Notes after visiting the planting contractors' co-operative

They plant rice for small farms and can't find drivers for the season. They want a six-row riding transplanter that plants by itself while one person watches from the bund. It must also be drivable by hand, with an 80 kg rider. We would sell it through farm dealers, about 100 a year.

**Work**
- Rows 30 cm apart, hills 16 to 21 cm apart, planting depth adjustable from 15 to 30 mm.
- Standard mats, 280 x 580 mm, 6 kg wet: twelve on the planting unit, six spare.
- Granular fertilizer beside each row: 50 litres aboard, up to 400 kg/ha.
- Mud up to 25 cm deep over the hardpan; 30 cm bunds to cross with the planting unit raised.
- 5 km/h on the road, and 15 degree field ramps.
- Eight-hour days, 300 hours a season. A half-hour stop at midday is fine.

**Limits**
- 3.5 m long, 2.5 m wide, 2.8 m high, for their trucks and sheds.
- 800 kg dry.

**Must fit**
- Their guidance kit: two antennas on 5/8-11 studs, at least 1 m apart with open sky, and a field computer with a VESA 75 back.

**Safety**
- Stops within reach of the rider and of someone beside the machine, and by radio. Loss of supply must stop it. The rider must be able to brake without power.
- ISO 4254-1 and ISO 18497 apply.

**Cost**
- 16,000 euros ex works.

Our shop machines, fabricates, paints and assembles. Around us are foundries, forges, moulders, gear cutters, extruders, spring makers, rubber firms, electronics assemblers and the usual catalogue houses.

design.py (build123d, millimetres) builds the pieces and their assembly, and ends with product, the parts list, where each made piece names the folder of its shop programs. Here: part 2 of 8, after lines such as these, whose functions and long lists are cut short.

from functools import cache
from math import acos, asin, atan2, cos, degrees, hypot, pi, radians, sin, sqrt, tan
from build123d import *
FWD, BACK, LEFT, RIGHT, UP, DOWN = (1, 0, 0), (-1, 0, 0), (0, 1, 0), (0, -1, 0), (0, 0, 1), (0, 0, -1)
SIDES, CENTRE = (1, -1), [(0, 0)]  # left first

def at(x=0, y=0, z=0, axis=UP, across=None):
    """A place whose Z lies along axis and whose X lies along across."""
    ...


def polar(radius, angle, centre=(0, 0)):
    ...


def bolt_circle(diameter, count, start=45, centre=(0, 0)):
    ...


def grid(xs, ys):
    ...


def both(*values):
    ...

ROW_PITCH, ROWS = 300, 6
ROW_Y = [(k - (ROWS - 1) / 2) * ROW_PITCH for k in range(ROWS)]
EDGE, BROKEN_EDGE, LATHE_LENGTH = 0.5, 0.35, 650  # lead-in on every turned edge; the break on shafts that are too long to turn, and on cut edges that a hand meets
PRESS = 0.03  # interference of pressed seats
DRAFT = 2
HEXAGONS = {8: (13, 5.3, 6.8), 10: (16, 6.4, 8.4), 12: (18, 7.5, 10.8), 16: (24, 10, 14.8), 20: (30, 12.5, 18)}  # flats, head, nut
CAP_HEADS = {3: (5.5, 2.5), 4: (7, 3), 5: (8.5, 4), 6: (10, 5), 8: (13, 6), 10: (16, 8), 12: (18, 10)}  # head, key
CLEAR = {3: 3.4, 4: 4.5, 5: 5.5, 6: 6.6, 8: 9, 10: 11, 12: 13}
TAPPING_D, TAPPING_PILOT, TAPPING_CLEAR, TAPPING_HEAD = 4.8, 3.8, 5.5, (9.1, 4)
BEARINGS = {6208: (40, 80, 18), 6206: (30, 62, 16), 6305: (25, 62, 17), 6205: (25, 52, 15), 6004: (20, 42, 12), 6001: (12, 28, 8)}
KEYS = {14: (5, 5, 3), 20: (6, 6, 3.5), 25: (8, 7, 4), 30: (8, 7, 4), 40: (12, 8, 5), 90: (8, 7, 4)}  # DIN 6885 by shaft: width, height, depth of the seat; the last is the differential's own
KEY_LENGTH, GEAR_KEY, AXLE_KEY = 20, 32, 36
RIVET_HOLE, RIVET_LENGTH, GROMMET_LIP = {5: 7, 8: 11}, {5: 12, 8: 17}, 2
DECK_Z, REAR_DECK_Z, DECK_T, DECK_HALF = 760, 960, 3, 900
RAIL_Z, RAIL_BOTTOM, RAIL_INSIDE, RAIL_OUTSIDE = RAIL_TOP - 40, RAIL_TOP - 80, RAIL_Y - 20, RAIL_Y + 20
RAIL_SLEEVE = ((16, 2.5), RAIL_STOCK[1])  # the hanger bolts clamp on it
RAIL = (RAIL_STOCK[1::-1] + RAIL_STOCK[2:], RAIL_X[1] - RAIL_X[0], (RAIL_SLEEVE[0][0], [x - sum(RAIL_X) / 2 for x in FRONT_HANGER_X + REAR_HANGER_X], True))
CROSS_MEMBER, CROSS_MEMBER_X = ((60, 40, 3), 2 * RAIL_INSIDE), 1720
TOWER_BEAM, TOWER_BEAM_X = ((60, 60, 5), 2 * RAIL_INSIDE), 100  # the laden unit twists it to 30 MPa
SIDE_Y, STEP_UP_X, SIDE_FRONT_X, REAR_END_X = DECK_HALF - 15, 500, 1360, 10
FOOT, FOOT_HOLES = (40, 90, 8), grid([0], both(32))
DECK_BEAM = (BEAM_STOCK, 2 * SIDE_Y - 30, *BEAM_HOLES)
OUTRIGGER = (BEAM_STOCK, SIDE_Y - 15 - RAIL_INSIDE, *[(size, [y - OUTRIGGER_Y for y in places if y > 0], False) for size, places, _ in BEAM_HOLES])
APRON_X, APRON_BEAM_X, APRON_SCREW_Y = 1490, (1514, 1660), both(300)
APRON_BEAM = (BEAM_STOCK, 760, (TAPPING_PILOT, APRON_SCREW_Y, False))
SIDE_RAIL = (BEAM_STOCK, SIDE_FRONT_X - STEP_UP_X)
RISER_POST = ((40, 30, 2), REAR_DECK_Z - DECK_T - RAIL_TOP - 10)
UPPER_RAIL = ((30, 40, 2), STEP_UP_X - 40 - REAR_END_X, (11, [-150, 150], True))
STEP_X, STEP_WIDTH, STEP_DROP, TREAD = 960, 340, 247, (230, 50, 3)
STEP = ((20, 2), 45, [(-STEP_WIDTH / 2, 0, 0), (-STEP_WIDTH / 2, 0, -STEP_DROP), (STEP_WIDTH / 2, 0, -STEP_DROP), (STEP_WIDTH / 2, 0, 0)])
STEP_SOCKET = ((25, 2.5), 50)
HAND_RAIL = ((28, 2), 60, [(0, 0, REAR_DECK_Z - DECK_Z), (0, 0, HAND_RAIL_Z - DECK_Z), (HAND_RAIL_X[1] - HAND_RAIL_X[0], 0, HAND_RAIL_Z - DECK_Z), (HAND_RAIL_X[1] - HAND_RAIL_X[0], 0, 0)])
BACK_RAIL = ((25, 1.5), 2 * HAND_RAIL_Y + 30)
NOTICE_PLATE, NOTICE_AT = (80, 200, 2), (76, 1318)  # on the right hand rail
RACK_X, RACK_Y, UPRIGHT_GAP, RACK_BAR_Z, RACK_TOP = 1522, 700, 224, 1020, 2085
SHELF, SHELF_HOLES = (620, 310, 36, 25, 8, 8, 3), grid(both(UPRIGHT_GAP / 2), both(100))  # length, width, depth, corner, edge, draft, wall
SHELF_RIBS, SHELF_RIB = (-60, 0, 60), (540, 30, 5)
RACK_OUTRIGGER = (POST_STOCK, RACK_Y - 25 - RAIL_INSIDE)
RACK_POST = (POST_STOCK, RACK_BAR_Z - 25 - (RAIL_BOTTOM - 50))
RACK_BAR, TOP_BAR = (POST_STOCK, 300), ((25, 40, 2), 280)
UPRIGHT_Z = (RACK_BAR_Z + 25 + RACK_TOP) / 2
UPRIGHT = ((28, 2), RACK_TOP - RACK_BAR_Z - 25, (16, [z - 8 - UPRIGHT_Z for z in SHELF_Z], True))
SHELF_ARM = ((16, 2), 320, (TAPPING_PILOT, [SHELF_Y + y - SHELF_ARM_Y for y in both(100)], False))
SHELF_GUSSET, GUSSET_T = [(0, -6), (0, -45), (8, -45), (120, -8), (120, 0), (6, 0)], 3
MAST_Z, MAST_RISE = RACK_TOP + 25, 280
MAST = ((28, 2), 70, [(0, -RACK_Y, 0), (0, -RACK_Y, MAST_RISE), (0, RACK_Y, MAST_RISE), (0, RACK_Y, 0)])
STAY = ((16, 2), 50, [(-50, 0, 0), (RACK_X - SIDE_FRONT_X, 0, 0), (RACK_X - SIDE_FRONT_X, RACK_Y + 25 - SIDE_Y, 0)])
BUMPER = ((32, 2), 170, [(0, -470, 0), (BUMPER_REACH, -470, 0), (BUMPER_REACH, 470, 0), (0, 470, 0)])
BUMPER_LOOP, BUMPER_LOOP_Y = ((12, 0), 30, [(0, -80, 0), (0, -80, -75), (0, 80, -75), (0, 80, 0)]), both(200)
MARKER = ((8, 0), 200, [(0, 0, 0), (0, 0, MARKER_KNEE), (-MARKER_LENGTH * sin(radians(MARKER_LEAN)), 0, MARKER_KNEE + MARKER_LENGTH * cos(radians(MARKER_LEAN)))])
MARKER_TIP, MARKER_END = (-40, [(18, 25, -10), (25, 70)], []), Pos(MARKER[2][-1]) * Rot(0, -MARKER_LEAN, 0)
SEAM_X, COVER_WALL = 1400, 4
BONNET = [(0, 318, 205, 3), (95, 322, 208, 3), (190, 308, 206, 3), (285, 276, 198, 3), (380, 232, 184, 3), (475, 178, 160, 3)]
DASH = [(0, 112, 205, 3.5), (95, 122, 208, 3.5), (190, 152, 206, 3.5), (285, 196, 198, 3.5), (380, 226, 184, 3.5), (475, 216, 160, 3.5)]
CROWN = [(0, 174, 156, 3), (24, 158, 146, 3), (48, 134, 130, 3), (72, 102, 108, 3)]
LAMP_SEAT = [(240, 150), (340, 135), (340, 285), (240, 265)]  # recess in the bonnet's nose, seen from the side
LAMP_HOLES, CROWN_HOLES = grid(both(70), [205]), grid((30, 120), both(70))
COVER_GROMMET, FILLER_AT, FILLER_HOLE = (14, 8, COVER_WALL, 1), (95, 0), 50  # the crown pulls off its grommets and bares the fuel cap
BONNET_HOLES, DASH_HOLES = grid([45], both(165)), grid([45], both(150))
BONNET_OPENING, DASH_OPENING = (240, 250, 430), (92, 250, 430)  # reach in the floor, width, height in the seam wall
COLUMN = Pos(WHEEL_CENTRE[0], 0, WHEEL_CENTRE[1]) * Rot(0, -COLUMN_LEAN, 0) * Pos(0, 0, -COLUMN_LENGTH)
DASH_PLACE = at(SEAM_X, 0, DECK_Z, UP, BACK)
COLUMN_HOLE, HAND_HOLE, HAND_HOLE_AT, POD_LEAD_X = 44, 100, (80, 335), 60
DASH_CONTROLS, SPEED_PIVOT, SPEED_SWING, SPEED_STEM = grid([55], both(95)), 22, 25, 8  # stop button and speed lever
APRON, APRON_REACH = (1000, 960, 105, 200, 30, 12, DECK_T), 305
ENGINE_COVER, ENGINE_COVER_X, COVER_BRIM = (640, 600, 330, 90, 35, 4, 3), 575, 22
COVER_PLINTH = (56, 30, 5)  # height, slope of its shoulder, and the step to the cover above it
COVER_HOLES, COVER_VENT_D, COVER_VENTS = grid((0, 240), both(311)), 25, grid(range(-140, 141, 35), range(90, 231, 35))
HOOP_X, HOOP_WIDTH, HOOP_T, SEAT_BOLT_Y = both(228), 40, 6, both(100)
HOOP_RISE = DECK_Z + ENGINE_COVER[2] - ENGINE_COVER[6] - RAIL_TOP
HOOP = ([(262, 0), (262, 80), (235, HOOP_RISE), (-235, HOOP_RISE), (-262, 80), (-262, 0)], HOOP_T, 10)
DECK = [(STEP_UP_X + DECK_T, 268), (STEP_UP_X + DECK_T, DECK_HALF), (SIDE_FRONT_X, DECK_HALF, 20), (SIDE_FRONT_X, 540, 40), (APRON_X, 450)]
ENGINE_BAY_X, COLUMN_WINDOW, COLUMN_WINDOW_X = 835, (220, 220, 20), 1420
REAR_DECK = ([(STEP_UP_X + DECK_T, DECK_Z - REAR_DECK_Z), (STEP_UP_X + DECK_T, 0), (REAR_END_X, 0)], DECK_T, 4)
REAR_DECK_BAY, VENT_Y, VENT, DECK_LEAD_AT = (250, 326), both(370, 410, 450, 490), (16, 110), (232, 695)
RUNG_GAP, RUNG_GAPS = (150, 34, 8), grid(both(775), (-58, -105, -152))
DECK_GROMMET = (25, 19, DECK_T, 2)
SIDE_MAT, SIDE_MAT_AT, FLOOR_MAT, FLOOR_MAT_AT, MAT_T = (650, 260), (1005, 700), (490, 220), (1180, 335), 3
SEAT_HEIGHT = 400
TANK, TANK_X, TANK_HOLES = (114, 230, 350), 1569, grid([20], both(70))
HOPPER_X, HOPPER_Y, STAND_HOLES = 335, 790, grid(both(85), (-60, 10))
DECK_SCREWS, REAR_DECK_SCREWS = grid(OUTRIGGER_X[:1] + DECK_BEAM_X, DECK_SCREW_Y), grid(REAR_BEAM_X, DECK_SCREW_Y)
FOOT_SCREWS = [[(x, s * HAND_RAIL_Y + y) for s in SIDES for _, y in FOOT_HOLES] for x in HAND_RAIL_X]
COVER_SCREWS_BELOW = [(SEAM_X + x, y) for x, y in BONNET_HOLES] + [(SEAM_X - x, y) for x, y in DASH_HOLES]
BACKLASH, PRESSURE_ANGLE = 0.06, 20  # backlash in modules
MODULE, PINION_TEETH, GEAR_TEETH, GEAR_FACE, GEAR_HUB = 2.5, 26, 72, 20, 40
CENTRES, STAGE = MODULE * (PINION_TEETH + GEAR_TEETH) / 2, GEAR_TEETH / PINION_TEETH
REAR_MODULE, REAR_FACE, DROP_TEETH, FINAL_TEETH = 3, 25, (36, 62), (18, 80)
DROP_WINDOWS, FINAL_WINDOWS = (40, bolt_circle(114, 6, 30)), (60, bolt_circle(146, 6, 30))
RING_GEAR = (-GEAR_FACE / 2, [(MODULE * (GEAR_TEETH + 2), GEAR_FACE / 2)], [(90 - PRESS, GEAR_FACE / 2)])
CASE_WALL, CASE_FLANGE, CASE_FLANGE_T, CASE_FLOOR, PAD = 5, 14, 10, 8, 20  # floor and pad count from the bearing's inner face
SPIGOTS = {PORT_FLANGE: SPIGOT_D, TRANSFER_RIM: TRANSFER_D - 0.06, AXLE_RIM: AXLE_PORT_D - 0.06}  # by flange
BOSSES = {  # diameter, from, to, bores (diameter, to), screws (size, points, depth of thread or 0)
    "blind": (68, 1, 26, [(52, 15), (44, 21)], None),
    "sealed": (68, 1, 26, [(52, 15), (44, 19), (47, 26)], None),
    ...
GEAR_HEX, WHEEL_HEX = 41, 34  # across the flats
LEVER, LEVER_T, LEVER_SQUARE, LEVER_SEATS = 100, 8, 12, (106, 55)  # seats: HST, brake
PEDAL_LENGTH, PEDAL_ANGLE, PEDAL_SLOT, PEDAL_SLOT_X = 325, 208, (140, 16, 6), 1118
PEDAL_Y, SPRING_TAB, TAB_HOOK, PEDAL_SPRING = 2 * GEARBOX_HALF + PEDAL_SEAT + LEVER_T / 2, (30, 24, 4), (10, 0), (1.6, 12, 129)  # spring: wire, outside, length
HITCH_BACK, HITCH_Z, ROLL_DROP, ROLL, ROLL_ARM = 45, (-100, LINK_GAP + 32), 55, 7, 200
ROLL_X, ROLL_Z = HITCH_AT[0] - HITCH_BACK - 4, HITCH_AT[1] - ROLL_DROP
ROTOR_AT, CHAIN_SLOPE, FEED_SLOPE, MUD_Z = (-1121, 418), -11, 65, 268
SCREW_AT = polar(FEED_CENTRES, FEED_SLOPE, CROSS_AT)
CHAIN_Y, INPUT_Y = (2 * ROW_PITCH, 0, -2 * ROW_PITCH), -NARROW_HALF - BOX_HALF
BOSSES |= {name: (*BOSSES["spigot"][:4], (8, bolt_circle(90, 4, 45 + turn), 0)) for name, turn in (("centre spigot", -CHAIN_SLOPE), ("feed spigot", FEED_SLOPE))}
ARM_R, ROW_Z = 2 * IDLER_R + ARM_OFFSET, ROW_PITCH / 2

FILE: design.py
# Platform: u runs up the slope from the rail's lip, w out of the lanes' floor
PLATFORM_AT, PLATFORM_SLOPE = (-971, 466), 53
PLATFORM = Pos(PLATFORM_AT[0], 0, PLATFORM_AT[1]) * Rot(0, -PLATFORM_SLOPE, 0)
LANE_START, LANE_STRAIGHT, LANE_BEND_R, LANE_BEND, LANE_END, LANE_T = 23, 600, 900, 15, 915, 3
LANE_TOP = Pos(LANE_STRAIGHT, 0, -LANE_BEND_R) * Rot(0, LANE_BEND, 0) * Pos(0, 0, LANE_BEND_R)
LANE_KNEE = LANE_STRAIGHT + LANE_BEND_R * tan(radians(LANE_BEND / 2))
LANE_FLOOR, DIVIDER, LANE_RIBS, LANE_RIB = 141.5, (143.5, 26), (-88, -44, 0, 44, 88), (9, 3)
MAT_WIDTH, PICK, BITE_TRIM = 280, 14, 3  # standard 280 x 580 mats; slots in the guide rail and the spine set the bite from 11 to 17 mm
ROLLER_U, ROLLER_W, ROLLER_D, BELT_WIDTH, BELT_OFFSET, BELT_T, CLEAT = (125, 375), -24.5, 40, 76, 68, 4, (5, 4, 25)
LANE_WINDOW = (ROLLER_U[1] - ROLLER_U[0] + 46, BELT_WIDTH + 1.5)
PLATFORM_HALF, PLATFORM_TUBE_U, TOP_TUBE_U, LANE_SCREW_Y, SHOE_Y = ROWS * ROW_PITCH / 2, (48, 560), 55, both(118), both(ROW_PITCH)
PLATFORM_TUBE = ((25, 25, 2), 2 * PLATFORM_HALF, (TAPPING_PILOT, [row + y for row in ROW_Y for y in LANE_SCREW_Y], False), (CLEAR[5], SHOE_Y, True), (10, SHOE_Y, False))
TUBE_W, UNDER_W, BOARD_T, BOARD_W = -LANE_T - 12.5, -LANE_T - 25, 6, (-58, 34)
ROLLER_GAP = (ROW_PITCH - 22, ROW_PITCH + 22)
LONG_ROLLER, SHORT_ROLLER = ((ROLLER_D, 2), ROLLER_GAP[0] + PLATFORM_HALF - 4), ((ROLLER_D, 2), PLATFORM_HALF - 4 - ROLLER_GAP[1])
ROLLER_PLUG = (-20, [(36 + 2 * PRESS, 0), (ROLLER_D, 3.5)], [(10.2, 3.5)])  # its seat is knurled
STAY_T, STAY_HOLES = 10, grid((200, 300), [20])  # a stay under each lane keeps the rollers apart against the belts' pull
ROLLER_HUB, ROLLER_STUB = (0, [(35.8, 20)], [(16 - PRESS, 20)]), (-42, [(16, 42)], [])  # the hub is bonded into the raw tube
TAIL_R, TAIL_ANGLE, TAIL_ENDS, RETURN_ANGLE, RETURN_LENGTH = 30, -116, (16, 6), 25, 120  # the spring pulls off the tail's line and holds it on its stop pin
TAIL_FLANK = TAIL_ANGLE - degrees(asin((TAIL_ENDS[0] - TAIL_ENDS[1]) / TAIL_R))
FEED_AXIS = (PLATFORM * Pos(ROLLER_U[1], ROW_PITCH, ROLLER_W)).position
FEED_PLACE = at(*FEED_AXIS, LEFT, (SCREW_AT[0] - FEED_AXIS.X, 0, SCREW_AT[1] - FEED_AXIS.Z))
FEED_PINS = [tuple(Plane(PLATFORM * Plane.XZ.location).to_local_coords((FEED_PLACE * Pos(*pin)).position))[:2] for pin in (
    polar(22, TAIL_FLANK, polar(TAIL_ENDS[0] + 3, TAIL_FLANK + 90)), polar(RETURN_LENGTH + 10, TAIL_ANGLE + RETURN_ANGLE, polar(TAIL_R, TAIL_ANGLE)))]  # stop, spring anchor
FEED_LEVER, KICKER, SHUTTLE, SHUTTLE_LEAD, NUT_Y = [(0, 0, 18), (67, 0, 6)], [(0, 0, 18), (43, 0, 6)], (MAT_WIDTH - PICK) / 2, 2 * PICK, -5  # 14 mm across for each pick, 14 mm down at each end
NUT_ROOM = 18  # half the nut, and 3 mm to spare where it turns back
GUIDE_RAIL = [(-3, -4), (18, -4), (18, -45), (80, -45), (80, -40), (34, -40), (34, -33), (28, -33), (28, -40), (22, -40), (22, 0), (0, 0), (0, 25), (-3, 25)]
GUIDE_RAIL_HALF, PICK_OPENING, RAIL_BOLT_U, RAIL_BASE_W = 1060, (17, 24), 70, -45
GUIDE_W, CHEEK_Y, CHEEK_T, SHOE_GROOVE = -75, 500, 6, (27.8, 34.2, -32.6)
GUIDE_BAR, GUIDE_JAW, RAIL_STAY_Y = ((25, 2), 2 * CHEEK_Y + 20), [(-30, 0, 12.8), (BITE_TRIM + 0.5, 0, 12.8)], 950
RAIL_PAD_Y = both(CHEEK_Y, RAIL_STAY_Y)
RAIL_BOLTS = [(RAIL_BOLT_U, y + side) for y in RAIL_PAD_Y for side in both(18)]
STAY_FOOT, STAY_HEAD = Vector(40, 0, RAIL_BASE_W - CHEEK_T - 8), Vector(470, 0, -122)  # a stay from each cheek carries the guide rail's end
STAY_RUN = STAY_HEAD - STAY_FOOT
RAIL_STAY = ((16, 2), 40, [(0, 0, RAIL_STAY_Y + 30), (0, 0, RAIL_STAY_Y - 55), (STAY_RUN.length, 0, CHEEK_Y + 60), (STAY_RUN.length, 0, CHEEK_Y + CHEEK_T / 2)])
UNIT_BEAM_X, DEPTH_AT = ROLL_X - 29, (-700, 302)
UNIT_BEAM = ((50, 50, 3), 2 * CHEEK_Y - CHEEK_T, (25, [0], True), (10, [ROLL_ARM], False))
DEPTH_TUBE, DEPTH_HOLES, DEPTH_TRAVEL = ((25, 25, 2), 1660), grid((-705, -675), [352]), 25  # slots, not a lever, set the claws 35 to 10 mm under the floats' soles
UNIT_HANGER = [(95, -10), (62, 62)]
SCREW_BEARING_HOLES = [polar(32, PLATFORM_SLOPE + turn, SCREW_AT) for turn in (0, 180)]
SPINE_HOLES, SPINE_T = grid((315, 345), [-68]), 8
EXTENSION, EXTENSION_BARS = (310, 286, 6), 9
RETAINER_U, RETAINER_W = 610, 132
RETAINER = ((16, 2), 50, [(0, s * (PLATFORM_HALF + BOARD_T + 8), w) for s, w in ((1, -30), (1, RETAINER_W), (-1, RETAINER_W), (-1, -30))])
RETAINER_HOLES, RETAINER_SLEEVE = grid([0], both(18)), ((10, 1.5), 19)
MAT_ROD = ((6, 0), 12, [(0, 40, RETAINER_W - 11), (0, 0, RETAINER_W - 11), (-40, 0, RETAINER_W - 11), (-130, 0, 40), (55 - RETAINER_U, 0, 40)])
RAIL_GUARD, GUARD_RISE = ((20, 2), 50, [(0, -30, 0), (0, 260, 0), (-370, 260, 0), (-370, 150, 0)]), 22
FLOAT_SWING, FLOAT_RISE = 6, 2  # below and above level
FLOAT_SHAPE, FLOAT_TOP, FLOAT_EDGE, FLOAT_WALL = [(-600, 0, 55), (25, -85, 70), (25, 85, 70)], DEPTH_AT[1] - 18.5 - 40.5 * tan(radians(FLOAT_RISE)), 9, 3
FLOAT_X, FLOAT_DEPTH, FLOAT_HOLES, FLOAT_BOW = -650, 24, grid((-335, -90), both(26)), (32, 22, 60)  # bow: start, angle, radius
FLOAT_STRAP = [(14, 38, 6), (-350, 38, 8), (-350, 14, 4), (-130, 14, 10)]  # forked round the chain case's flange
# The floats trail on pivots and work level; the centre one's sensor tells the controller when to raise or lower the unit
FLOAT_SPAN, FLOAT_PIVOT = 54, (DEPTH_AT[0] + 32, FLOAT_TOP + CHEEK_T + 11)  # between a float's two ears
FLOAT_PIN = (12, FLOAT_SPAN + 2 * LEVER_T, 10, 16, 18, 9, 6)
FLOAT_EYE = FLOAT_PIN[0] + 0.2
FLOAT_BOSS = (0.3, [(22, FLOAT_SPAN - 0.3)], [(FLOAT_EYE, FLOAT_SPAN - 0.3)])
# A spring behind each pivot presses the float down with 12.5 N m, more than it can have of buoyancy, so that it rides on the mud in any depth of water
FLOAT_SPRING, FLOAT_SPRING_ARM, FLOAT_SPRING_TOP = (3, 25, 10, 85), 70, 350  # wire, outside, coils, free length
FLOAT_SPRING_FOOT = polar(-FLOAT_SPRING_ARM, FLOAT_SWING, polar(FLOAT_BOSS[1][0][0] / 2, FLOAT_SWING - 90, FLOAT_PIVOT))
FLOAT_SPRING_LENGTH = FLOAT_SPRING_TOP - FLOAT_SPRING_FOOT[1] - FLOAT_SPRING[1] / 2 * tan(radians(FLOAT_SWING))
SPRING_PEG, STRAP_PEG = (-4, [(8 + PRESS, 0), (15, 10)], []), [(FLOAT_PIVOT[0] - FLOAT_SPRING_ARM - FLOAT_X, 0)]
BRACKET_LEG = DEPTH_AT[0] - DEPTH_TUBE[0][0] / 2 - FLOAT_SPRING_FOOT[0] - 4
SPRING_BRACKET = ([(-15, 0), (BRACKET_LEG, 0), (BRACKET_LEG, -55)], 4, 4)
FLOAT_SENSOR, FLOAT_SENSOR_AT, FLOAT_SENSOR_HOLES = (20, 38, 12), (22, 14), grid([22], (8, 25))
OPENER_STOCK, OPENER_Z, OPENER_OFFSET = (30, 1.5), (MUD_Z - 50, 325), 30
OPENER_Y = [y + s * (ROW_Z + OPENER_OFFSET) for y in CHAIN_Y for s in SIDES]

# Fertilizer banks: y runs outward and z up from the rear deck
STAND_TOP, STAND_WEB, STAND_HALF, STAND_T, AIR_Z, METER_X = 125, -77, 228, 3, 75, (-150, 0, 150)
STAND = ([(45, STAND_TOP), (STAND_WEB, STAND_TOP), (STAND_WEB, 0), (25, 0)], STAND_T, 3)
METER, METER_HOLES, METER_MOTOR_HOLES = (70, 80, 90), [(27, 32), (-27, -32)], grid([-210], both(22))
METER_PANEL, METER_PANEL_DEPTH = (44, 54, 5.2), 3  # sunk in the outer face
METER_TOP, METER_AXIS_Z, CELL_ROLLER_D, CELL, FEED_HOLE, METER_HEX = STAND_TOP + METER[2], METER[2] / 2, 50, (5, 20, 9), 25, 10  # cells: count, diameter, depth; up to 500 kg/ha at 1.6 m/s
CELL_SCREW_AT, CELL_STAGGER = (0, 25), 120  # the three rollers of a shaft close their cells in turn
BRUSH_POCKET, BRUSH_AT, BRUSH_FLOOR = (30, 14, 5.2), (0, -15), METER_AXIS_Z + 10  # a brush strikes the cells off
CELL_ROLLER, METER_SHAFT = (-METER[0] / 2, [(CELL_ROLLER_D - 0.3, METER[0] / 2)], [(9.5, METER[0] / 2)]), (-226, 186)
DUCT_Y, DUCT_HALF, SPIGOT_STOCK = 85, 186, (40, 2)
DUCT, DUCT_SPIGOT, DROP_TUBE = ((50, 50, 2), 2 * DUCT_HALF, (32, METER_X, False)), (SPIGOT_STOCK, 35), ((20, 1.5), 46)
VENTURI = (-102, [(29, STAND_WEB), (35, DUCT_Y - 25), (32 + 2 * PRESS, 68)], [(25, -50), (25, 19.5, -10), (19.5, 10), (19.5, 25, 25), (25, 68)])  # 21 degree inlet, 8 degree diffuser
HOPPER, HOPPER_Z, HOPPER_WALL, HOPPER_DRAFT, HOPPER_MOUTH = (530, 260, 40), (310, 598), 4, 4.5, (470, 200, 25)
FUNNEL, SADDLE_X, SADDLE_HOLES = (118, 20), (-86.5, 63.5), grid([16], both(35))
SADDLE = ([(0, 0), (0, HOPPER_Z[0] - STAND_TOP - STAND_T), (26, HOPPER_Z[0] - STAND_TOP - STAND_T)], STAND_T, 3)
LID, LID_Z, LID_SWING = (537, 267, 36, 43.5, 14, 8, 3), HOPPER_Z[1] - 9.5, 115
HINGE_AT, HINGE_HALF, HINGE_HOLES, LEAF_T = (138, LID_Z - 4), 180, both(150), 2
GUARD = ([(80, 0), (116, 0), (116, 215)], 2, 2)
GUARD_HALF, GUARD_HOLES = 228, grid([92], both(150))
SKIRT, SKIRT_HEM = ([(80, 0), (113, 0), (113, -95)], 2, 2), (140, -15, -50)  # hem: half length, and the two ends of its taper
BLOWER_AT, BLOWER_R, BLOWER_HOLES, BLOWER_OUTLET = (735, 1280), 115, bolt_circle(110, 3, 0), (85, 150)
BLOWER_SEAM, BLOWER_SCREWS = 148, bolt_circle(190, 6, 30)  # the bead where the casing's halves meet, and the heads of their screws
BLOWER_HOOD = [(55, -55, 20), (55, 75, 8), (30, 85, 8), (-90, 10, 8), (-80, -30, 8), (-20, -55, 20)]  # a rain hood over the intake, open underneath

# Guidance kit and supply
ANTENNA_Y, ANTENNA_THREAD = 600, (15.875, 25.4 / 11)  # 5/8-11 UNC survey thread
ANTENNA_POST = (0, [(25, 22), (12.5, 26), (ANTENNA_THREAD[0], 40)], [])
MAST_TOP, BRACKET_T, MAST_BOX, MAST_BOX_HOLES = MAST_Z + MAST_RISE + MAST[0][0] / 2, 4, (100, 110, 50), grid(both(35), [0])
DISPLAY, DISPLAY_AT, DISPLAY_HOLES = (195, 200, 45), (-105, 0), grid(both(37.5), both(37.5))  # VESA 75
DISPLAY_Z, STOP_AT, STOP_HOLES, UPRIGHT_HOLES = 1430, (52, -45), grid([0], both(20)), grid([0], both(50))
SWITCH_BOX, DASH_SCREWS = (60, 60, 40), [(x + u, y + v) for x, y in DASH_CONTROLS for u, v in STOP_HOLES]
UPRIGHT_BOSS = (6, 12, UPRIGHT[0][0])  # thread, diameter, length
DISPLAY_UPRIGHT = (*UPRIGHT, (UPRIGHT_BOSS[1], [DISPLAY_Z + z - UPRIGHT_Z for _, z in UPRIGHT_HOLES], True))
TRAY_AT, TRAY_HALF = (1620, RACK_Y + 25 + 80, 950), 156
BOX_TRAY = ([(80, -77), (80, 0), (-80, 0), (-80, -77)], 3, 3)
CONTROL_BOX, CONTROL_BOX_X, BOX_LID, BOX_WALL = (176, 150, 120), -68, 18, 3
DRIVER_BOX, DRIVER_BOX_X, BOX_FEET = (104, 150, 138), 104, grid([0], both(62))
BOX_LID_HOLES, GLAND_AT, GLAND = grid(both(79), both(66)), (-68, 0), 22
PLUGS = {"J1": (42, 42), "J2": (34, -42), "J3": (-36, -42)}  # supply, outputs, inputs and bus
BOARD, BOARD_AT, BOARD_HOLES = (126, 104, 1.6), (12, 0, 12), grid(both(58), both(47))
BATTERY, BATTERY_X, BATTERY_BOLTS = (238, 129, 200), 70, grid(both(123.5), [0])
BATTERY_TRAY, BATTERY_TRAY_HALF, BATTERY_TRAY_AT = ([(-69, 28), (-69, 0), (69, 0), (69, 230)], 4, 4), 215, (545, -RAIL_OUTSIDE - 69, 470)
BATTERY_POSTS, FUSE_BOX, FUSE_BOX_X = grid(both(95), [-42]), (100, 110, 70), -150

HOPPER_SCREWS = [(x + u, v) for x in SADDLE_X for u, v in SADDLE_HOLES]
FIXED_LEAF = Plane((0, HOPPER[1] / 2 - 30 * tan(radians(HOPPER_DRAFT)), HOPPER_Z[1] - 30), BACK, (0, *polar(1, -HOPPER_DRAFT)))
MOVING_LEAF = Plane((0, LID[1] / 2 - 17 * tan(radians(LID[5])), LID_Z + 17), BACK, (0, *polar(1, LID[5])))


# ---------------------------------------------------------------- sketches and features


def level(z):
    return Plane.XY.offset(z)


def outline(corners, plane=Plane.XY):
    """A polygon; a corner (x, y, r) is rounded."""
    with BuildSketch(plane) as sketch:
        Polygon(*[c[:2] for c in corners], align=None)
        for x, y, radius in [c for c in corners if len(c) == 3]:
            fillet(sketch.vertices().sort_by_distance((x, y, 0))[0], radius)
    return sketch.sketch


def panel(length, width, radius, plane=Plane.XY, centre=(0, 0)):
    with BuildSketch(plane) as sketch:
        with Locations(centre):
            RectangleRounded(length, width, radius)
    return sketch.sketch


def disc(diameter, plane=Plane.XY, centre=(0, 0)):
    with BuildSketch(plane) as sketch:
        with Locations(centre):
            Circle(diameter / 2)
    return sketch.sketch


def hull(circles, grow=0, plane=Plane.XY):
    """The belt line round circles (x, y, r), which are listed anticlockwise."""
    pairs = list(zip(circles, circles[1:] + circles[:1]))
    leave = [degrees(atan2(b[1] - a[1], b[0] - a[0]) - acos((a[2] - b[2]) / hypot(b[0] - a[0], b[1] - a[1]))) for a, b in pairs]
    with BuildSketch(plane) as sketch:
        with BuildLine():
            for k, (a, b) in enumerate(pairs):
                wrap = (leave[k] - leave[k - 1]) % 360
                ThreePointArc(*[polar(a[2] + grow, leave[k] - wrap * f, a) for f in (1, 0.5, 0)])
                Line(polar(a[2] + grow, leave[k], a), polar(b[2] + grow, leave[k], b))
        make_face()
    return sketch.sketch


def stepped(start, steps):
    """Corners (r, z) of steps (diameter, end) and cones (diameter, diameter, end)."""
    corners = []
    for *diameters, end in steps:
        corners += [p for p in ((diameters[0] / 2, start), (diameters[-1] / 2, end)) if p not in corners[-1:]]
        start = end
    return corners


def turned_corners(profile):
    """The half section of (start, outer steps, inner steps), with lead-ins on its square outside edges."""
    start, outer, inner = profile
    ring = stepped(start, outer) + stepped(start, inner or [(0, outer[-1][-1])])[::-1]
    corners, edge = [], BROKEN_EDGE if outer[-1][-1] - start > LATHE_LENGTH else EDGE
    for a, b, c in zip(ring[-1:] + ring, ring, ring[1:] + ring[:1]):
        into, out = Vector(b) - Vector(a), Vector(c) - Vector(b)
        if b[0] and into.cross(out).Z > 0 and abs(into.dot(out)) < 1e-6 and min(into.length, out.length) > 2 * EDGE:
            corners += [tuple(Vector(b) + way.normalized() * edge)[:2] for way in (-into, out)]
        else:
            corners.append(b)
    return corners


def half_section(profile):
    return outline(turned_corners(profile), Plane.XZ)


def strip(line, thickness, radius, plane=Plane.XZ):
    """The section of a folded sheet: the metal lies to the left of the line."""
    points = [Vector(p) for p in line]
    ways = [(b - a).normalized() for a, b in zip(points, points[1:])]
    near, far = [], []
    for point, into, out in zip(points, ways[:1] + ways, ways + ways[-1:]):
        shifted = point + Vector(0, 0, 1).cross(into + out) * (thickness / (1 + into.dot(out)))
        turn = into.cross(out).Z
        near.append((point.X, point.Y, radius + thickness * (turn > 0))[:3 if turn else 2])
        far.append((shifted.X, shifted.Y, radius + thickness * (turn < 0))[:3 if turn else 2])
    return outline(near + far[::-1], plane)


def posts(points, diameter, z0, z1, plane=Plane.XY, mode=Mode.ADD):
    with Locations(*[plane.location * Pos(x, y, (z0 + z1) / 2) for x, y in points]):
        Cylinder(diameter / 2, abs(z1 - z0), mode=mode)


def holes(points, diameter, z0, z1, plane=Plane.XY):
    posts(points, diameter, z0, z1, plane, Mode.SUBTRACT)


def blind_holes(points, diameter, z0, z1, plane=Plane.XY):
    """Holes that end in the drill's point beyond z1."""
    tip = z1 + 0.3 * diameter * (1 if z1 > z0 else -1)
    drill = Solid.revolve(outline([(0, z0), (diameter / 2, z0), (diameter / 2, z1), (0, tip)], Plane.XZ).face(), 360, Axis.Z)
    add([plane.location * Pos(x, y) * drill for x, y in points], mode=Mode.SUBTRACT)


def block(xs, ys, zs, mode=Mode.ADD):
    with Locations(tuple(sum(span) / 2 for span in (xs, ys, zs))):
        Box(*[abs(span[1] - span[0]) for span in (xs, ys, zs)], mode=mode)


def tube_section(stock, plane=Plane.XY):
    """Round stock (diameter, wall) or box stock (width, height, wall); wall 0 is solid rod."""
    with BuildSketch(plane) as sketch:
        if len(stock) == 3:
            width, height, wall = stock
            RectangleRounded(width, height, 2 * wall)
            RectangleRounded(width - 2 * wall, height - 2 * wall, wall, mode=Mode.SUBTRACT)
        else:
            Circle(stock[0] / 2)
            if stock[1]:
                Circle(stock[0] / 2 - stock[1], mode=Mode.SUBTRACT)
    return sketch.sketch


def sawn(stock, length, *drillings):
    """A length of stock along Z about its middle. A drilling (diameter, places, through) enters from +X."""
    with BuildPart() as piece:
        extrude(tube_section(stock), length / 2, both=True)
        for diameter, places, through in drillings:
            holes(grid([0], places), diameter, -stock[0] * through, stock[0], Plane.YZ)
    return piece.part


def bent(stock, radius, points):
    with BuildPart() as piece:
        with BuildLine() as path:
            FilletPolyline(*points, radius=radius)
        sweep(tube_section(stock, Plane(points[0], z_dir=Vector(points[1]) - Vector(points[0]))), path.line)
    return piece.part


def turned(profile):
    with BuildPart() as piece:
        revolve(half_section(profile), Axis.Z)
    return piece.part


def plate(sketch, thickness, *drillings):
    """A flat piece with drillings (diameter, points)."""
    with BuildPart() as piece:
        extrude(sketch, thickness)
        for diameter, points in drillings:
            holes(points, diameter, 0, thickness)
    return piece.part


def keyseats(diameter, places, length=KEY_LENGTH, turn=0):
    width, _, depth = KEYS[diameter]
    reach = (length - width) / 2 + 0.1
    for z in places:
        extrude(hull([(0, z - reach, width / 2), (0, z + reach, width / 2)], 0, Plane.YZ.rotated((0, 0, turn)).offset(diameter / 2 - depth)), depth + 0.5, mode=Mode.SUBTRACT)


def keyway_top(diameter):
    return diameter / 2 + KEYS[diameter][1] - KEYS[diameter][2] + 0.3


def keyway(diameter, z0, z1, play=0):
    block((0, keyway_top(diameter)), both((KEYS[diameter][0] + play) / 2), (z0, z1), Mode.SUBTRACT)


def keyed_shaft(profile, seats, long_seats=()):
    """A turned shaft with seats {diameter: places} for its short keys and (diameter, length, places) for its long ones, all on the +X side."""
    with BuildPart() as shaft:
        revolve(half_section(profile), Axis.Z)
        for diameter, places in seats.items():
            keyseats(diameter, places)
        for diameter, length, places in long_seats:
            keyseats(diameter, places, length)
    return shaft.part


def hexagon_seats(seats):
    """Mills seats (flats, from, to) on a shaft."""
    for flats, z0, z1 in seats:
        extrude(disc(60, level(z0)) - hexagon(flats, level(z0)), z1 - z0, mode=Mode.SUBTRACT)


# ---------------------------------------------------------------- standard parts


def hexagon(flats, plane=Plane.XY):
    with BuildSketch(plane) as sketch:
        RegularPolygon(flats / 2, 6, major_radius=False)
    return sketch.sketch


@cache
def make_bolt(size, length):
    with BuildPart() as bolt:
        extrude(hexagon(HEXAGONS[size][0]), HEXAGONS[size][1])
        posts(CENTRE, size, -length, 0)
    return bolt.part


@cache
def make_cap_screw(size, length):
    with BuildPart() as screw:
        posts(CENTRE, CAP_HEADS[size][0], 0, size)
        posts(CENTRE, size, -length, 0)
        extrude(hexagon(CAP_HEADS[size][1], level(size)), -size / 2, mode=Mode.SUBTRACT)
    return screw.part


@cache
def make_tapping_screw(length=13):
    with BuildPart() as screw:
        extrude(disc(TAPPING_HEAD[0]), TAPPING_HEAD[1], taper=8)
        posts(CENTRE, TAPPING_D, -length, 0)
    return screw.part


def make_thin_nut(size):
    return plate(hexagon(HEXAGONS[size][0]), size / 2, (size, CENTRE))


@cache
def make_lock_nut(size):
    flats, _, height = HEXAGONS[size]
    with BuildPart() as nut:
        extrude(hexagon(flats), height)
        extrude(disc(0.94 * flats, level(height)), 0.3 * size, taper=20)
        holes(CENTRE, size, 0, 2 * size)
    return nut.part


@cache
def make_rivet_nut(size, closed_end=0):
    with BuildPart() as nut:  # its flush head and its bulge behind the wall are not drawn
        posts(CENTRE, RIVET_HOLE[size], -RIVET_LENGTH[size] - closed_end, 0)
        holes(CENTRE, size, -RIVET_LENGTH[size], 0)
    return nut.part


def make_set_screw(size, length):
    with BuildPart() as screw:
        posts(CENTRE, size, -length, 0)
        extrude(hexagon(size / 2), -0.4 * length, mode=Mode.SUBTRACT)
    return screw.part


@cache
def make_button_screw(size, length):
    with BuildPart() as screw:
        revolve(outline([(0, 0), (0.95 * size, 0), (0.95 * size, 0.55 * size, 0.5 * size), (0, 0.55 * size)], Plane.XZ), Axis.Z)
        posts(CENTRE, size, -length, 0)
        extrude(hexagon(0.6 * size, level(0.2 * size)), size, mode=Mode.SUBTRACT)
    return screw.part


def make_grommet(hole, bore, sheet, barb):
    """It lies in a sheet whose top is at z = 0, and goes in with its barb first."""
    with BuildPart() as grommet:
        posts(CENTRE, hole, -sheet, 0)
        for lip, z in ((GROMMET_LIP, 0), (barb, -sheet - GROMMET_LIP)):
            posts(CENTRE, hole + 2 * lip, z, z + GROMMET_LIP)
        holes(CENTRE, bore, -sheet - GROMMET_LIP, GROMMET_LIP)
    return grommet.part


@cache
def make_ring(bore, outside, width):
    """A washer, plain bush or shaft seal."""
    return plate(disc(outside), width, (bore, CENTRE))


@cache
def make_dowel(diameter, length):
    return plate(disc(diameter), length)


@cache
def make_key(diameter, length=KEY_LENGTH):
    """A parallel key, lying as in a shaft of that diameter about Z."""
    width, height, depth = KEYS[diameter]
    reach = (length - width) / 2
    return plate(hull([(0, -reach, width / 2), (0, reach, width / 2)], 0, Plane.YZ.offset(diameter / 2 - depth)), height)


@cache
def make_inner_ring(number):
    bore, outside, width = BEARINGS[number]
    return make_ring(bore - PRESS / 2, bore + 0.32 * (outside - bore), width)


@cache
def make_outer_ring(number):
    bore, outside, width = BEARINGS[number]
    with BuildPart() as ring:
        posts(CENTRE, outside, 0, width)
        holes(CENTRE, bore + 0.32 * (outside - bore) + 0.1, 0, width)
        for z in (0, width - 0.3):
            holes(CENTRE, outside - 0.32 * (outside - bore), z, z + 0.3)
    return ring.part


# ---------------------------------------------------------------- frame, racks and covers


def make_rail():
    return sawn(*RAIL)


def make_rail_sleeve():
    return sawn(*RAIL_SLEEVE)


def make_tower_beam():
    return sawn(*TOWER_BEAM)


def make_cross_member():
    return sawn(*CROSS_MEMBER)


@cache
def make_deck_beam():
    return sawn(*DECK_BEAM)


def make_outrigger():
    return sawn(*OUTRIGGER)


def make_apron_beam():
    return sawn(*APRON_BEAM)


def make_side_rail():
    return sawn(*SIDE_RAIL)


def make_riser_post():
    return sawn(*RISER_POST)


def make_upper_rail():
    return sawn(*UPPER_RAIL)


def make_step():
    return bent(*STEP)


def make_step_socket():
    return sawn(*STEP_SOCKET)


def make_tread():
    return plate(panel(*TREAD[:2], 8), TREAD[2], (8, grid(range(-90, 91, 30), both(14))))


def make_shelf_gusset():
    return plate(outline(SHELF_GUSSET, level(-GUSSET_T / 2)), GUSSET_T)


def make_bumper_loop():
    return bent(*BUMPER_LOOP)


def make_stay():
    return bent(*STAY)


def make_bumper():
    return bent(*BUMPER)


def make_marker_tab():
    return plate(panel(52, 30, 6, centre=(-12, 0)), 4, (CLEAR[8], CENTRE))


def make_marker_rod():
    return bent(*MARKER)


def make_marker_tip():
    with BuildPart() as tip:
        revolve(half_section(MARKER_TIP), Axis.Z)
        holes(CENTRE, MARKER[0][0], MARKER_TIP[0], 5)
    return tip.part


def make_hand_rail():
    return bent(*HAND_RAIL)


def make_notice_plate():
    return plate(panel(*NOTICE_PLATE[:2], 6), NOTICE_PLATE[2])


def make_back_rail():
    return sawn(*BACK_RAIL)


def make_rail_foot():
    return plate(panel(*FOOT[:2], 8), FOOT[2], (CLEAR[8], FOOT_HOLES))


def make_rack_outrigger():
    return sawn(*RACK_OUTRIGGER)


def make_rack_post():
    return sawn(*RACK_POST)


def make_rack_bar():
    return sawn(*RACK_BAR)


def make_top_bar():
    return sawn(*TOP_BAR)


def make_upright():
    return sawn(*UPRIGHT)


def make_shelf_arm():
    return sawn(*SHELF_ARM)


def make_mast():
    return bent(*MAST)


def make_seat_hoop():
    with BuildPart() as hoop:
        extrude(strip(*HOOP), HOOP_WIDTH / 2, both=True)
        holes(grid(SEAT_BOLT_Y, [0]), 8, HOOP_RISE - HOOP_T, HOOP_RISE)
    return hoop.part


def dome(sizes, inside=False, below=0):
    """The outside or the inside of a formed cover that stands on its rim, carried on below the rim if asked."""
    length, width, depth, corner, edge, draft, wall = sizes
    less = inside * wall / cos(radians(draft)) - below * tan(radians(draft))
    with BuildPart() as shape:
        extrude(panel(length - 2 * less, width - 2 * less, corner - less, level(-below)), depth + below - inside * wall, taper=draft)
        fillet(shape.edges().group_by(Axis.Z)[-1], edge - inside * wall)
    return shape.part

def shelf_form(inside=False, below=0):
    length, width, depth = SHELF_RIB
    with BuildPart() as shape:
        add(dome(SHELF, inside, below))
        for y in SHELF_RIBS:
            grow = inside * SHELF[6] * tan(radians(22.5))
            extrude(panel(length + 2 * grow, width + 2 * grow, 12 + grow, -level(SHELF[2] - inside * SHELF[6]), (0, y)), depth, taper=45, mode=Mode.SUBTRACT)
    return shape.part


def make_shelf():
    with BuildPart() as shelf:
        add(shelf_form())
        add(shelf_form(True), mode=Mode.SUBTRACT)
        holes(SHELF_HOLES, TAPPING_CLEAR, 0, SHELF[2])
    return shelf.part


def make_apron():
    with BuildPart() as apron:
        with Locations((APRON_REACH - APRON[0] / 2, 0)):
            add(dome(APRON))
            add(dome(APRON, True), mode=Mode.SUBTRACT)
        split(bisect_by=Plane.YZ.offset(0.5))
        holes(grid([x - APRON_X for x in APRON_BEAM_X], APRON_SCREW_Y), TAPPING_CLEAR, 0, APRON[2])
        holes([(x + TANK_X - APRON_X, y) for x, y in TANK_HOLES], CLEAR[8], 0, APRON[2])
    return apron.part


def engine_cover_form(inside=False):
    (length, width, depth, corner, edge, draft, wall), (height, slope, step) = ENGINE_COVER, COVER_PLINTH
    brim, less = wall * (not inside), inside * wall / cos(radians(draft))
    with BuildPart() as shape:
        extrude(panel(length - 2 * less, width - 2 * less, corner - less), height - less * tan(radians(draft + slope) / 2), taper=draft)
        extrude(shape.faces().sort_by(Axis.Z)[-1], 3 * step, taper=slope)
        add(dome((length - 2 * step, width - 2 * step, depth, corner - step, edge, draft, wall), inside))
        fillet(shape.edges().filter_by_position(Axis.Z, height + 1.5 * step, height + 3 * step), 16 - brim)
        fillet(shape.edges().filter_by_position(Axis.Z, height - wall, height + 0.01), 16 + brim)
        block(both(length / 2 + COVER_BRIM), both(width / 2 + COVER_BRIM), (brim - wall, brim))
        fillet([e for e in shape.edges().filter_by_position(Axis.Z, brim - 0.01, brim + 0.01) if abs(e.center().X) < length / 2 and abs(e.center().Y) < width / 2], 8 - brim)
    return shape.part


def cover_brim():
    length, width, _, corner, *_ = ENGINE_COVER
    return panel(length + 2 * COVER_BRIM - 1, width + 2 * COVER_BRIM - 1, corner + COVER_BRIM, level(-1))


def make_engine_cover():
    _, width, depth, *_, wall = ENGINE_COVER
    with BuildPart() as cover:
        add(engine_cover_form())
        add(engine_cover_form(True), mode=Mode.SUBTRACT)
        extrude(cover_brim(), depth + 2, mode=Mode.INTERSECT)
        holes(COVER_VENTS, COVER_VENT_D, -width, width, Plane.XZ)
        holes(COVER_HOLES, TAPPING_CLEAR, 0, wall)
        holes(grid(HOOP_X, SEAT_BOLT_Y), CLEAR[8], 0, depth)
    return cover.part


def sculpted(rows, wall=0):
    """A cover's body lofted through its rows, flat toward the seam; with a wall, the room inside it."""
    sections = []
    for k, (z, reach, half, fullness) in enumerate(rows):
        low, high = rows[max(k - 1, 0)], rows[min(k + 1, len(rows) - 1)]
        reach, half = [size - wall * hypot(1, (high[i] - low[i]) / (high[0] - low[0])) for i, size in ((1, reach), (2, half))]
        rays = [polar(1, angle) for angle in range(-90, 91, 15)]
        points = [Vector(reach * c, half * s, 0) / (abs(c) ** fullness + abs(s) ** fullness) ** (1 / fullness) + Vector(0, 0, z) for c, s in rays]
        arch = Edge.make_spline(points, parameters=list(range(len(points))))
        sections.append(Face(Wire([arch, Edge.make_line(points[-1], points[0])])))
    with BuildPart() as shape:
        loft(sections)
        if wall:
            block((wall, 500), both(500), (wall, rows[-1][0] - wall), Mode.INTERSECT)
            fillet(shape.edges(), 1)
    return shape.part


def lamp_recess(grow=0):
    with BuildPart() as recess:
        extrude(outline([(x - grow, z + (grow if k > 1 else -grow), grow + 0.5) for k, (x, z) in enumerate(LAMP_SEAT)], Plane.XZ), 250, both=True)
    return recess.part


def bonnet_form(wall=0):
    with BuildPart() as shape:
        add(sculpted(BONNET, wall))
        add(lamp_recess(wall), mode=Mode.SUBTRACT)
    return shape.part


def cover_opening(reach, width, height):
    extrude(panel(2 * reach, width, 20), COVER_WALL + 1, mode=Mode.SUBTRACT)
    extrude(panel(width, 2 * height, 20, Plane.YZ), COVER_WALL + 1, mode=Mode.SUBTRACT)


def make_bonnet():
    with BuildPart() as bonnet:
        add(bonnet_form())
        add(bonnet_form(COVER_WALL), mode=Mode.SUBTRACT)
        cover_opening(*BONNET_OPENING)
        holes(BONNET_HOLES, RIVET_HOLE[5], 0, 10)
        holes(CROWN_HOLES, COVER_GROMMET[0], BONNET[-1][0] - 10, BONNET[-1][0])
        holes([FILLER_AT], FILLER_HOLE, BONNET[-1][0] - 10, BONNET[-1][0])
        holes(LAMP_HOLES, CLEAR[6], LAMP_SEAT[0][0] - 10, LAMP_SEAT[0][0], Plane.YZ)
        holes([(0, LAMP_HOLES[0][1])], 12, LAMP_SEAT[0][0] - 10, LAMP_SEAT[0][0], Plane.YZ)
    return bonnet.part


def make_dash():
    with BuildPart() as dash:
        add(sculpted(DASH))
        add(sculpted(DASH, COVER_WALL), mode=Mode.SUBTRACT)
        cover_opening(*DASH_OPENING)
        holes(DASH_HOLES, RIVET_HOLE[5], 0, 10)
        holes(CENTRE, COLUMN_HOLE, 600, 660, Plane(DASH_PLACE.inverse() * COLUMN))
        holes([(POD_LEAD_X, 0)], 8, 580, 660, Plane(DASH_PLACE.inverse() * COLUMN))
        holes([HAND_HOLE_AT], HAND_HOLE, 100, 300, Plane.YZ)
        holes(DASH_CONTROLS, 8, DASH[-1][0] - 10, DASH[-1][0])
        holes(DASH_SCREWS, CLEAR[4], DASH[-1][0] - 10, DASH[-1][0])
    return dash.part


def make_crown():
    with BuildPart() as crown:
        add(sculpted(CROWN))
        add(sculpted(CROWN, COVER_WALL), mode=Mode.SUBTRACT)
        holes(CROWN_HOLES, RIVET_HOLE[5], 0, 10)
        holes([FILLER_AT], FILLER_HOLE, 0, 10)
    return crown.part


def make_cover_stud():
    neck, reach = COVER_GROMMET[1], COVER_WALL + 2 * GROMMET_LIP
    return turned((-12, [(5, 0), (neck, reach), (neck, neck + 1.5, reach + 1), (neck + 1.5, neck - 3, reach + 7)], []))


def make_headlamp():
    with BuildPart() as lamp:
        add(sculpted(BONNET))
        block((LAMP_SEAT[0][0], 400), both(250), (LAMP_SEAT[0][1] + 1, LAMP_SEAT[3][1] - 1), Mode.INTERSECT)
        holes(LAMP_HOLES, 6, LAMP_SEAT[0][0], LAMP_SEAT[0][0] + 20, Plane.YZ)
    return lamp.part


def make_deck():
    half = [(ENGINE_BAY_X, DECK[0][1], 10)] + DECK
    with BuildPart() as deck:
        extrude(outline(half + [(c[0], -c[1], *c[2:]) for c in half[::-1]]), DECK_T)
        extrude(panel(*COLUMN_WINDOW, centre=(COLUMN_WINDOW_X, 0)), DECK_T, mode=Mode.SUBTRACT)
        extrude(panel(*PEDAL_SLOT, centre=(PEDAL_SLOT_X, PEDAL_Y)), DECK_T, mode=Mode.SUBTRACT)
        holes(DECK_SCREWS + COVER_SCREWS_BELOW, CLEAR[5], 0, DECK_T)
        holes(FOOT_SCREWS[1], CLEAR[8], 0, DECK_T)
        holes([(x + ENGINE_COVER_X, y) for x, y in COVER_HOLES], TAPPING_PILOT, 0, DECK_T)
    return deck.part


def make_rear_deck():
    with BuildPart() as deck:
        extrude(strip(*REAR_DECK), DECK_HALF, both=True)
        extrude(panel(800, 2 * REAR_DECK_BAY[1], 90, centre=(REAR_DECK_BAY[0] + 400, 0)), DECK_Z - REAR_DECK_Z, mode=Mode.SUBTRACT)
        for y in VENT_Y:
            extrude(panel(*VENT, 7, Plane.YZ.offset(STEP_UP_X), (y, (DECK_Z - REAR_DECK_Z) / 2)), DECK_T, mode=Mode.SUBTRACT)
        for centre in RUNG_GAPS:
            extrude(panel(*RUNG_GAP, Plane.YZ.offset(STEP_UP_X), centre), DECK_T, mode=Mode.SUBTRACT)
        holes(grid(DECK_LEAD_AT[:1], both(DECK_LEAD_AT[1])), DECK_GROMMET[0], -DECK_T, 0)
        holes(REAR_DECK_SCREWS, TAPPING_CLEAR, -DECK_T, 0)
        holes(FOOT_SCREWS[0] + [(HOPPER_X + x, s * (HOPPER_Y + y)) for s in SIDES for x, y in STAND_HOLES], CLEAR[8], -DECK_T, 0)
    return deck.part


def floor_mat(length, width):
    with BuildPart() as mat:
        with BuildSketch():
            RectangleRounded(length, width, 15)
            with GridLocations(50, width / 2 - 10, length // 50 - 1, 2):
                SlotOverall(width / 2 - 35, 10, rotation=90, mode=Mode.SUBTRACT)
        extrude(amount=MAT_T)
    return mat.part


def make_side_mat():
    return floor_mat(*SIDE_MAT)


def make_floor_mat():
    return floor_mat(*FLOOR_MAT)


def make_seat():
    with BuildPart() as seat:
        extrude(outline([(-165, 6, 30), (210, 6, 30), (210, 105, 45), (-90, 85, 50), (-140, SEAT_HEIGHT, 30), (-212, SEAT_HEIGHT, 30)], Plane.XZ), 215, both=True)
        fillet([e for e in seat.edges() if abs(e.center().Y) > 214], 24)
        for y in (-90, -30, 30, 90):
            extrude(outline([(-108, 150), (-80, 150), (-110, 350), (-140, 350)], Plane.XZ.offset(y)), 4, both=True, mode=Mode.SUBTRACT)
        for y in both(190):
            extrude(outline([(-130, 60), (120, 60), (70, 135, 40), (-50, 160, 50), (-125, 340, 8), (-150, 300)], Plane.XZ.offset(y)), 20, both=True, taper=8)
        extrude(panel(2 * HOOP_X[0] + 30, 240, 15), 6)
        holes(grid(HOOP_X, SEAT_BOLT_Y), CLEAR[8], 0, 6)
    return seat.part


def make_fuel_tank():
    filler, top = SEAM_X + FILLER_AT[0] - TANK_X, BONNET[-1][0]
    with BuildPart() as tank:
        extrude(panel(*TANK[:2], 30), TANK[2])
        fillet(tank.edges().group_by(Axis.Z)[-1], 20)
        loft([disc(36, level(TANK[2] - 5), (-15, 0)), disc(36, level(top - 15), (filler, 0))])
        posts([(filler, 0)], FILLER_HOLE - 4, top - 15, top + 28)
        holes(TANK_HOLES, 8, 0, 16)
    return tank.part


# ---------------------------------------------------------------- gears and cases


def flank(module, teeth):
    """Radii and half angles of an involute tooth, from root to tip."""
    pitch = module * teeth / 2
    base, root, tip = pitch * cos(radians(PRESSURE_ANGLE)), pitch - 1.25 * module, pitch + module

    def roll(radius):
        angle = acos(min(1, base / radius))
        return tan(angle) - angle

    radii = [root] * (base > root) + [max(base, root), (max(base, root) + tip) / 2, tip]
    return [(r, degrees((pi / 2 - BACKLASH) / teeth + roll(pitch) - roll(r))) for r in radii]


def cut_teeth(module, teeth, z0, z1, gaps=None):
    """Cuts the gaps; a tooth stays on +X."""
    side = [polar(r, 180 / teeth - half) for r, half in flank(module, teeth)]
    other, beyond = [(x, -y) for x, y in side], side[-1][0] + module
    with BuildSketch(level(z0)) as cutters:
        with BuildLine(mode=Mode.PRIVATE) as gap:
            ThreePointArc(*side[-3:])
            ThreePointArc(*other[-3:])
            Polyline(*side[-3::-1], *other[:-2])
            Polyline(side[-1], (beyond, side[-1][1]), (beyond, other[-1][1]), other[-1])
        add([Face(Wire(gap.edges())).rotate(Axis.Z, (k + 0.5) * 360 / teeth) for k in gaps or range(teeth)])
    extrude(cutters.sketch, z1 - z0, dir=UP, mode=Mode.SUBTRACT)


def spur_gear(profile, module, teeth, face, shaft=None, *drillings):
    with BuildPart() as gear:
        revolve(half_section(profile), Axis.Z)
        cut_teeth(module, teeth, -face / 2, face / 2)
        if shaft:
            keyway(shaft, profile[0], -profile[0])
        for diameter, points in drillings:
            if points:
                holes(points, diameter, -face / 2, face / 2)
    return gear.part


def gear_blank(teeth, module=MODULE, face=GEAR_FACE, bore=25 - PRESS, hub=42):
    return -GEAR_HUB / 2, [(hub, -face / 2), (module * (teeth + 2), face / 2), (hub, GEAR_HUB / 2)], [(bore, GEAR_HUB / 2)]


DROP_PINION, FINAL_PINION = [gear_blank(teeth[0], REAR_MODULE, REAR_FACE) for teeth in (DROP_TEETH, FINAL_TEETH)]
DROP_GEAR, FINAL_GEAR = [gear_blank(teeth[1], REAR_MODULE, REAR_FACE, bore, 64) for teeth, bore in ((DROP_TEETH, 40 - PRESS), (FINAL_TEETH, GEAR_HEX - 0.5))]


def web_holes(teeth):
    return bolt_circle(0.6 * MODULE * teeth, 8, 22.5) if MODULE * teeth > CENTRES else []


def drive_gear(teeth):
    return spur_gear(gear_blank(teeth), MODULE, teeth, GEAR_FACE, 25, (25, web_holes(teeth)))


@cache
def make_pinion():
    return drive_gear(PINION_TEETH)


def make_gear():
    return drive_gear(GEAR_TEETH)


def make_drop_pinion():
    return spur_gear(DROP_PINION, REAR_MODULE, DROP_TEETH[0], REAR_FACE, 25)


def make_drop_gear():
    return spur_gear(DROP_GEAR, REAR_MODULE, DROP_TEETH[1], REAR_FACE, 40, DROP_WINDOWS)


def make_final_pinion():
    return spur_gear(FINAL_PINION, REAR_MODULE, FINAL_TEETH[0], REAR_FACE, 25)


def make_final_gear():
    with BuildPart() as gear:
        add(spur_gear(FINAL_GEAR, REAR_MODULE, FINAL_TEETH[1], REAR_FACE, None, FINAL_WINDOWS))
        extrude(hexagon(GEAR_HEX), GEAR_HUB, both=True, mode=Mode.SUBTRACT)
    return gear.part


def make_ring_gear():
    return spur_gear(RING_GEAR, MODULE, GEAR_TEETH, GEAR_FACE, 90)


@cache
def make_bevel_gear(module, teeth, mate, face, bore, back, keyed=True):
    """A stock straight bevel gear, with its apex at the origin and its back toward +Z."""
    cone, distance = atan2(teeth, mate), module * hypot(teeth, mate) / 2
    toe, virtual = 1 - face / distance, teeth / cos(cone)

    def heel(radius, half):
        out, across = polar(radius, half, (-module * virtual / 2, 0))
        return Vector(distance * sin(cone) + out * cos(cone), across, distance * cos(cone) - out * sin(cone))

    side = flank(module, virtual)
    side = [(side[0][0] - 1, side[0][1]), *side[-3:]]
    tooth = [heel(r, -half) for r, half in side] + [heel(r, half) for r, half in side[::-1]]
    root, rim = heel(module * (virtual / 2 - 1.25), 0), heel(module * (virtual / 2 - 3), 0)
    front = int(root.Z * toe)
    with BuildPart() as gear:
        revolve(outline([((bore - PRESS) / 2, front), (root.X * front / root.Z, front), (root.X, root.Z), (rim.X, rim.Z), (0.8 * bore, rim.Z), (0.8 * bore, back), ((bore - PRESS) / 2, back)], Plane.XZ), Axis.Z)
        with PolarLocations(0, teeth):
            add(Solid.make_loft([Wire.make_polygon([p * size for p in tooth]) for size in (toe + 0.01, 0.995)], True))
        if keyed:
            keyway(bore, 0, back)
        else:
            extrude(hexagon(bore), back, mode=Mode.SUBTRACT)
    return gear.part


@cache
def rim_points(circles, count):
    """Even places round a case's flange, from its -X end."""
    reach = CASE_WALL + CASE_FLANGE / 2
    line = hull(list(circles), reach).wire()
    start = line.param_at_point((*polar(circles[0][2] + reach, 180, circles[0]), 0))
    return [tuple(round(v, 1) for v in line @ ((start + k / count) % 1))[:2] for k in range(count)]


def case_screws(case):
    return rim_points(tuple(case[0]), 2 * case[2])[1::2]


def case_dowels(case):
    return rim_points(tuple(case[0]), 2 * case[2])[::case[2]]


def case_layout(case, hand, bosses):
    """Room, bosses, clearance holes, tapped holes and dowel holes of a half. Hand -1 is the tapped half, turned over about X; hand 0 fits its own kind."""
    def turn(points):
        return [(p[0], p[1] * (hand or 1), *p[2:]) for p in points]

    screws = turn(case_screws(case))
    tapped = [p for p in screws if (hand or p[1]) < 0]
    return turn(case[0])[::hand or 1], list(zip(turn(bosses), bosses.values())), [p for p in screws if p not in tapped], tapped, turn(case_dowels(case))


def case_casting(case, hand, bosses, stock=0):
    """A case half before it is machined, with its split face on z = 0."""
    (room, bosses, *_), seat = case_layout(case, hand, bosses), case[1]
    floor = seat + CASE_FLOOR
    with BuildPart() as hollow:
        extrude(hull(room, stock * tan(radians(DRAFT)), level(-stock)), floor + stock, taper=DRAFT)
        fillet(hollow.edges().group_by(Axis.Z)[-1], 3)
    with BuildPart() as casting:
        extrude(hull(room, CASE_WALL), floor + CASE_WALL, taper=DRAFT)
        fillet(casting.edges().group_by(Axis.Z)[-1], 5)
        extrude(hull(room, CASE_WALL + CASE_FLANGE + stock * tan(radians(DRAFT)), level(-stock)), CASE_FLANGE_T + stock, taper=DRAFT)
        fillet(casting.faces().filter_by(Plane.XY).sort_by(Axis.Z)[1].inner_wires()[0].edges(), 2)
        add(hollow.part, mode=Mode.SUBTRACT)
        for point, kind in bosses:
            diameter, low, high, bores, _ = BOSSES[kind]
            top = seat + high + stock * (bores[-1][1] >= high)
            corners = [(diameter / 2 - abs(z - floor - 2) * tan(radians(DRAFT)), z) for z in (seat + low, floor + 2, top)]
            if bores[-1][1] > high:
                corners += [(SPIGOTS[diameter] / 2 + 1.4 * stock, top), (SPIGOTS[diameter] / 2 + stock, seat + bores[-1][1] + stock)]
            with Locations(point):
                add(Solid.revolve(outline([(0, seat + low), *corners, (0, corners[-1][1])], Plane.XZ).face(), 360, Axis.Z))
    return casting.part
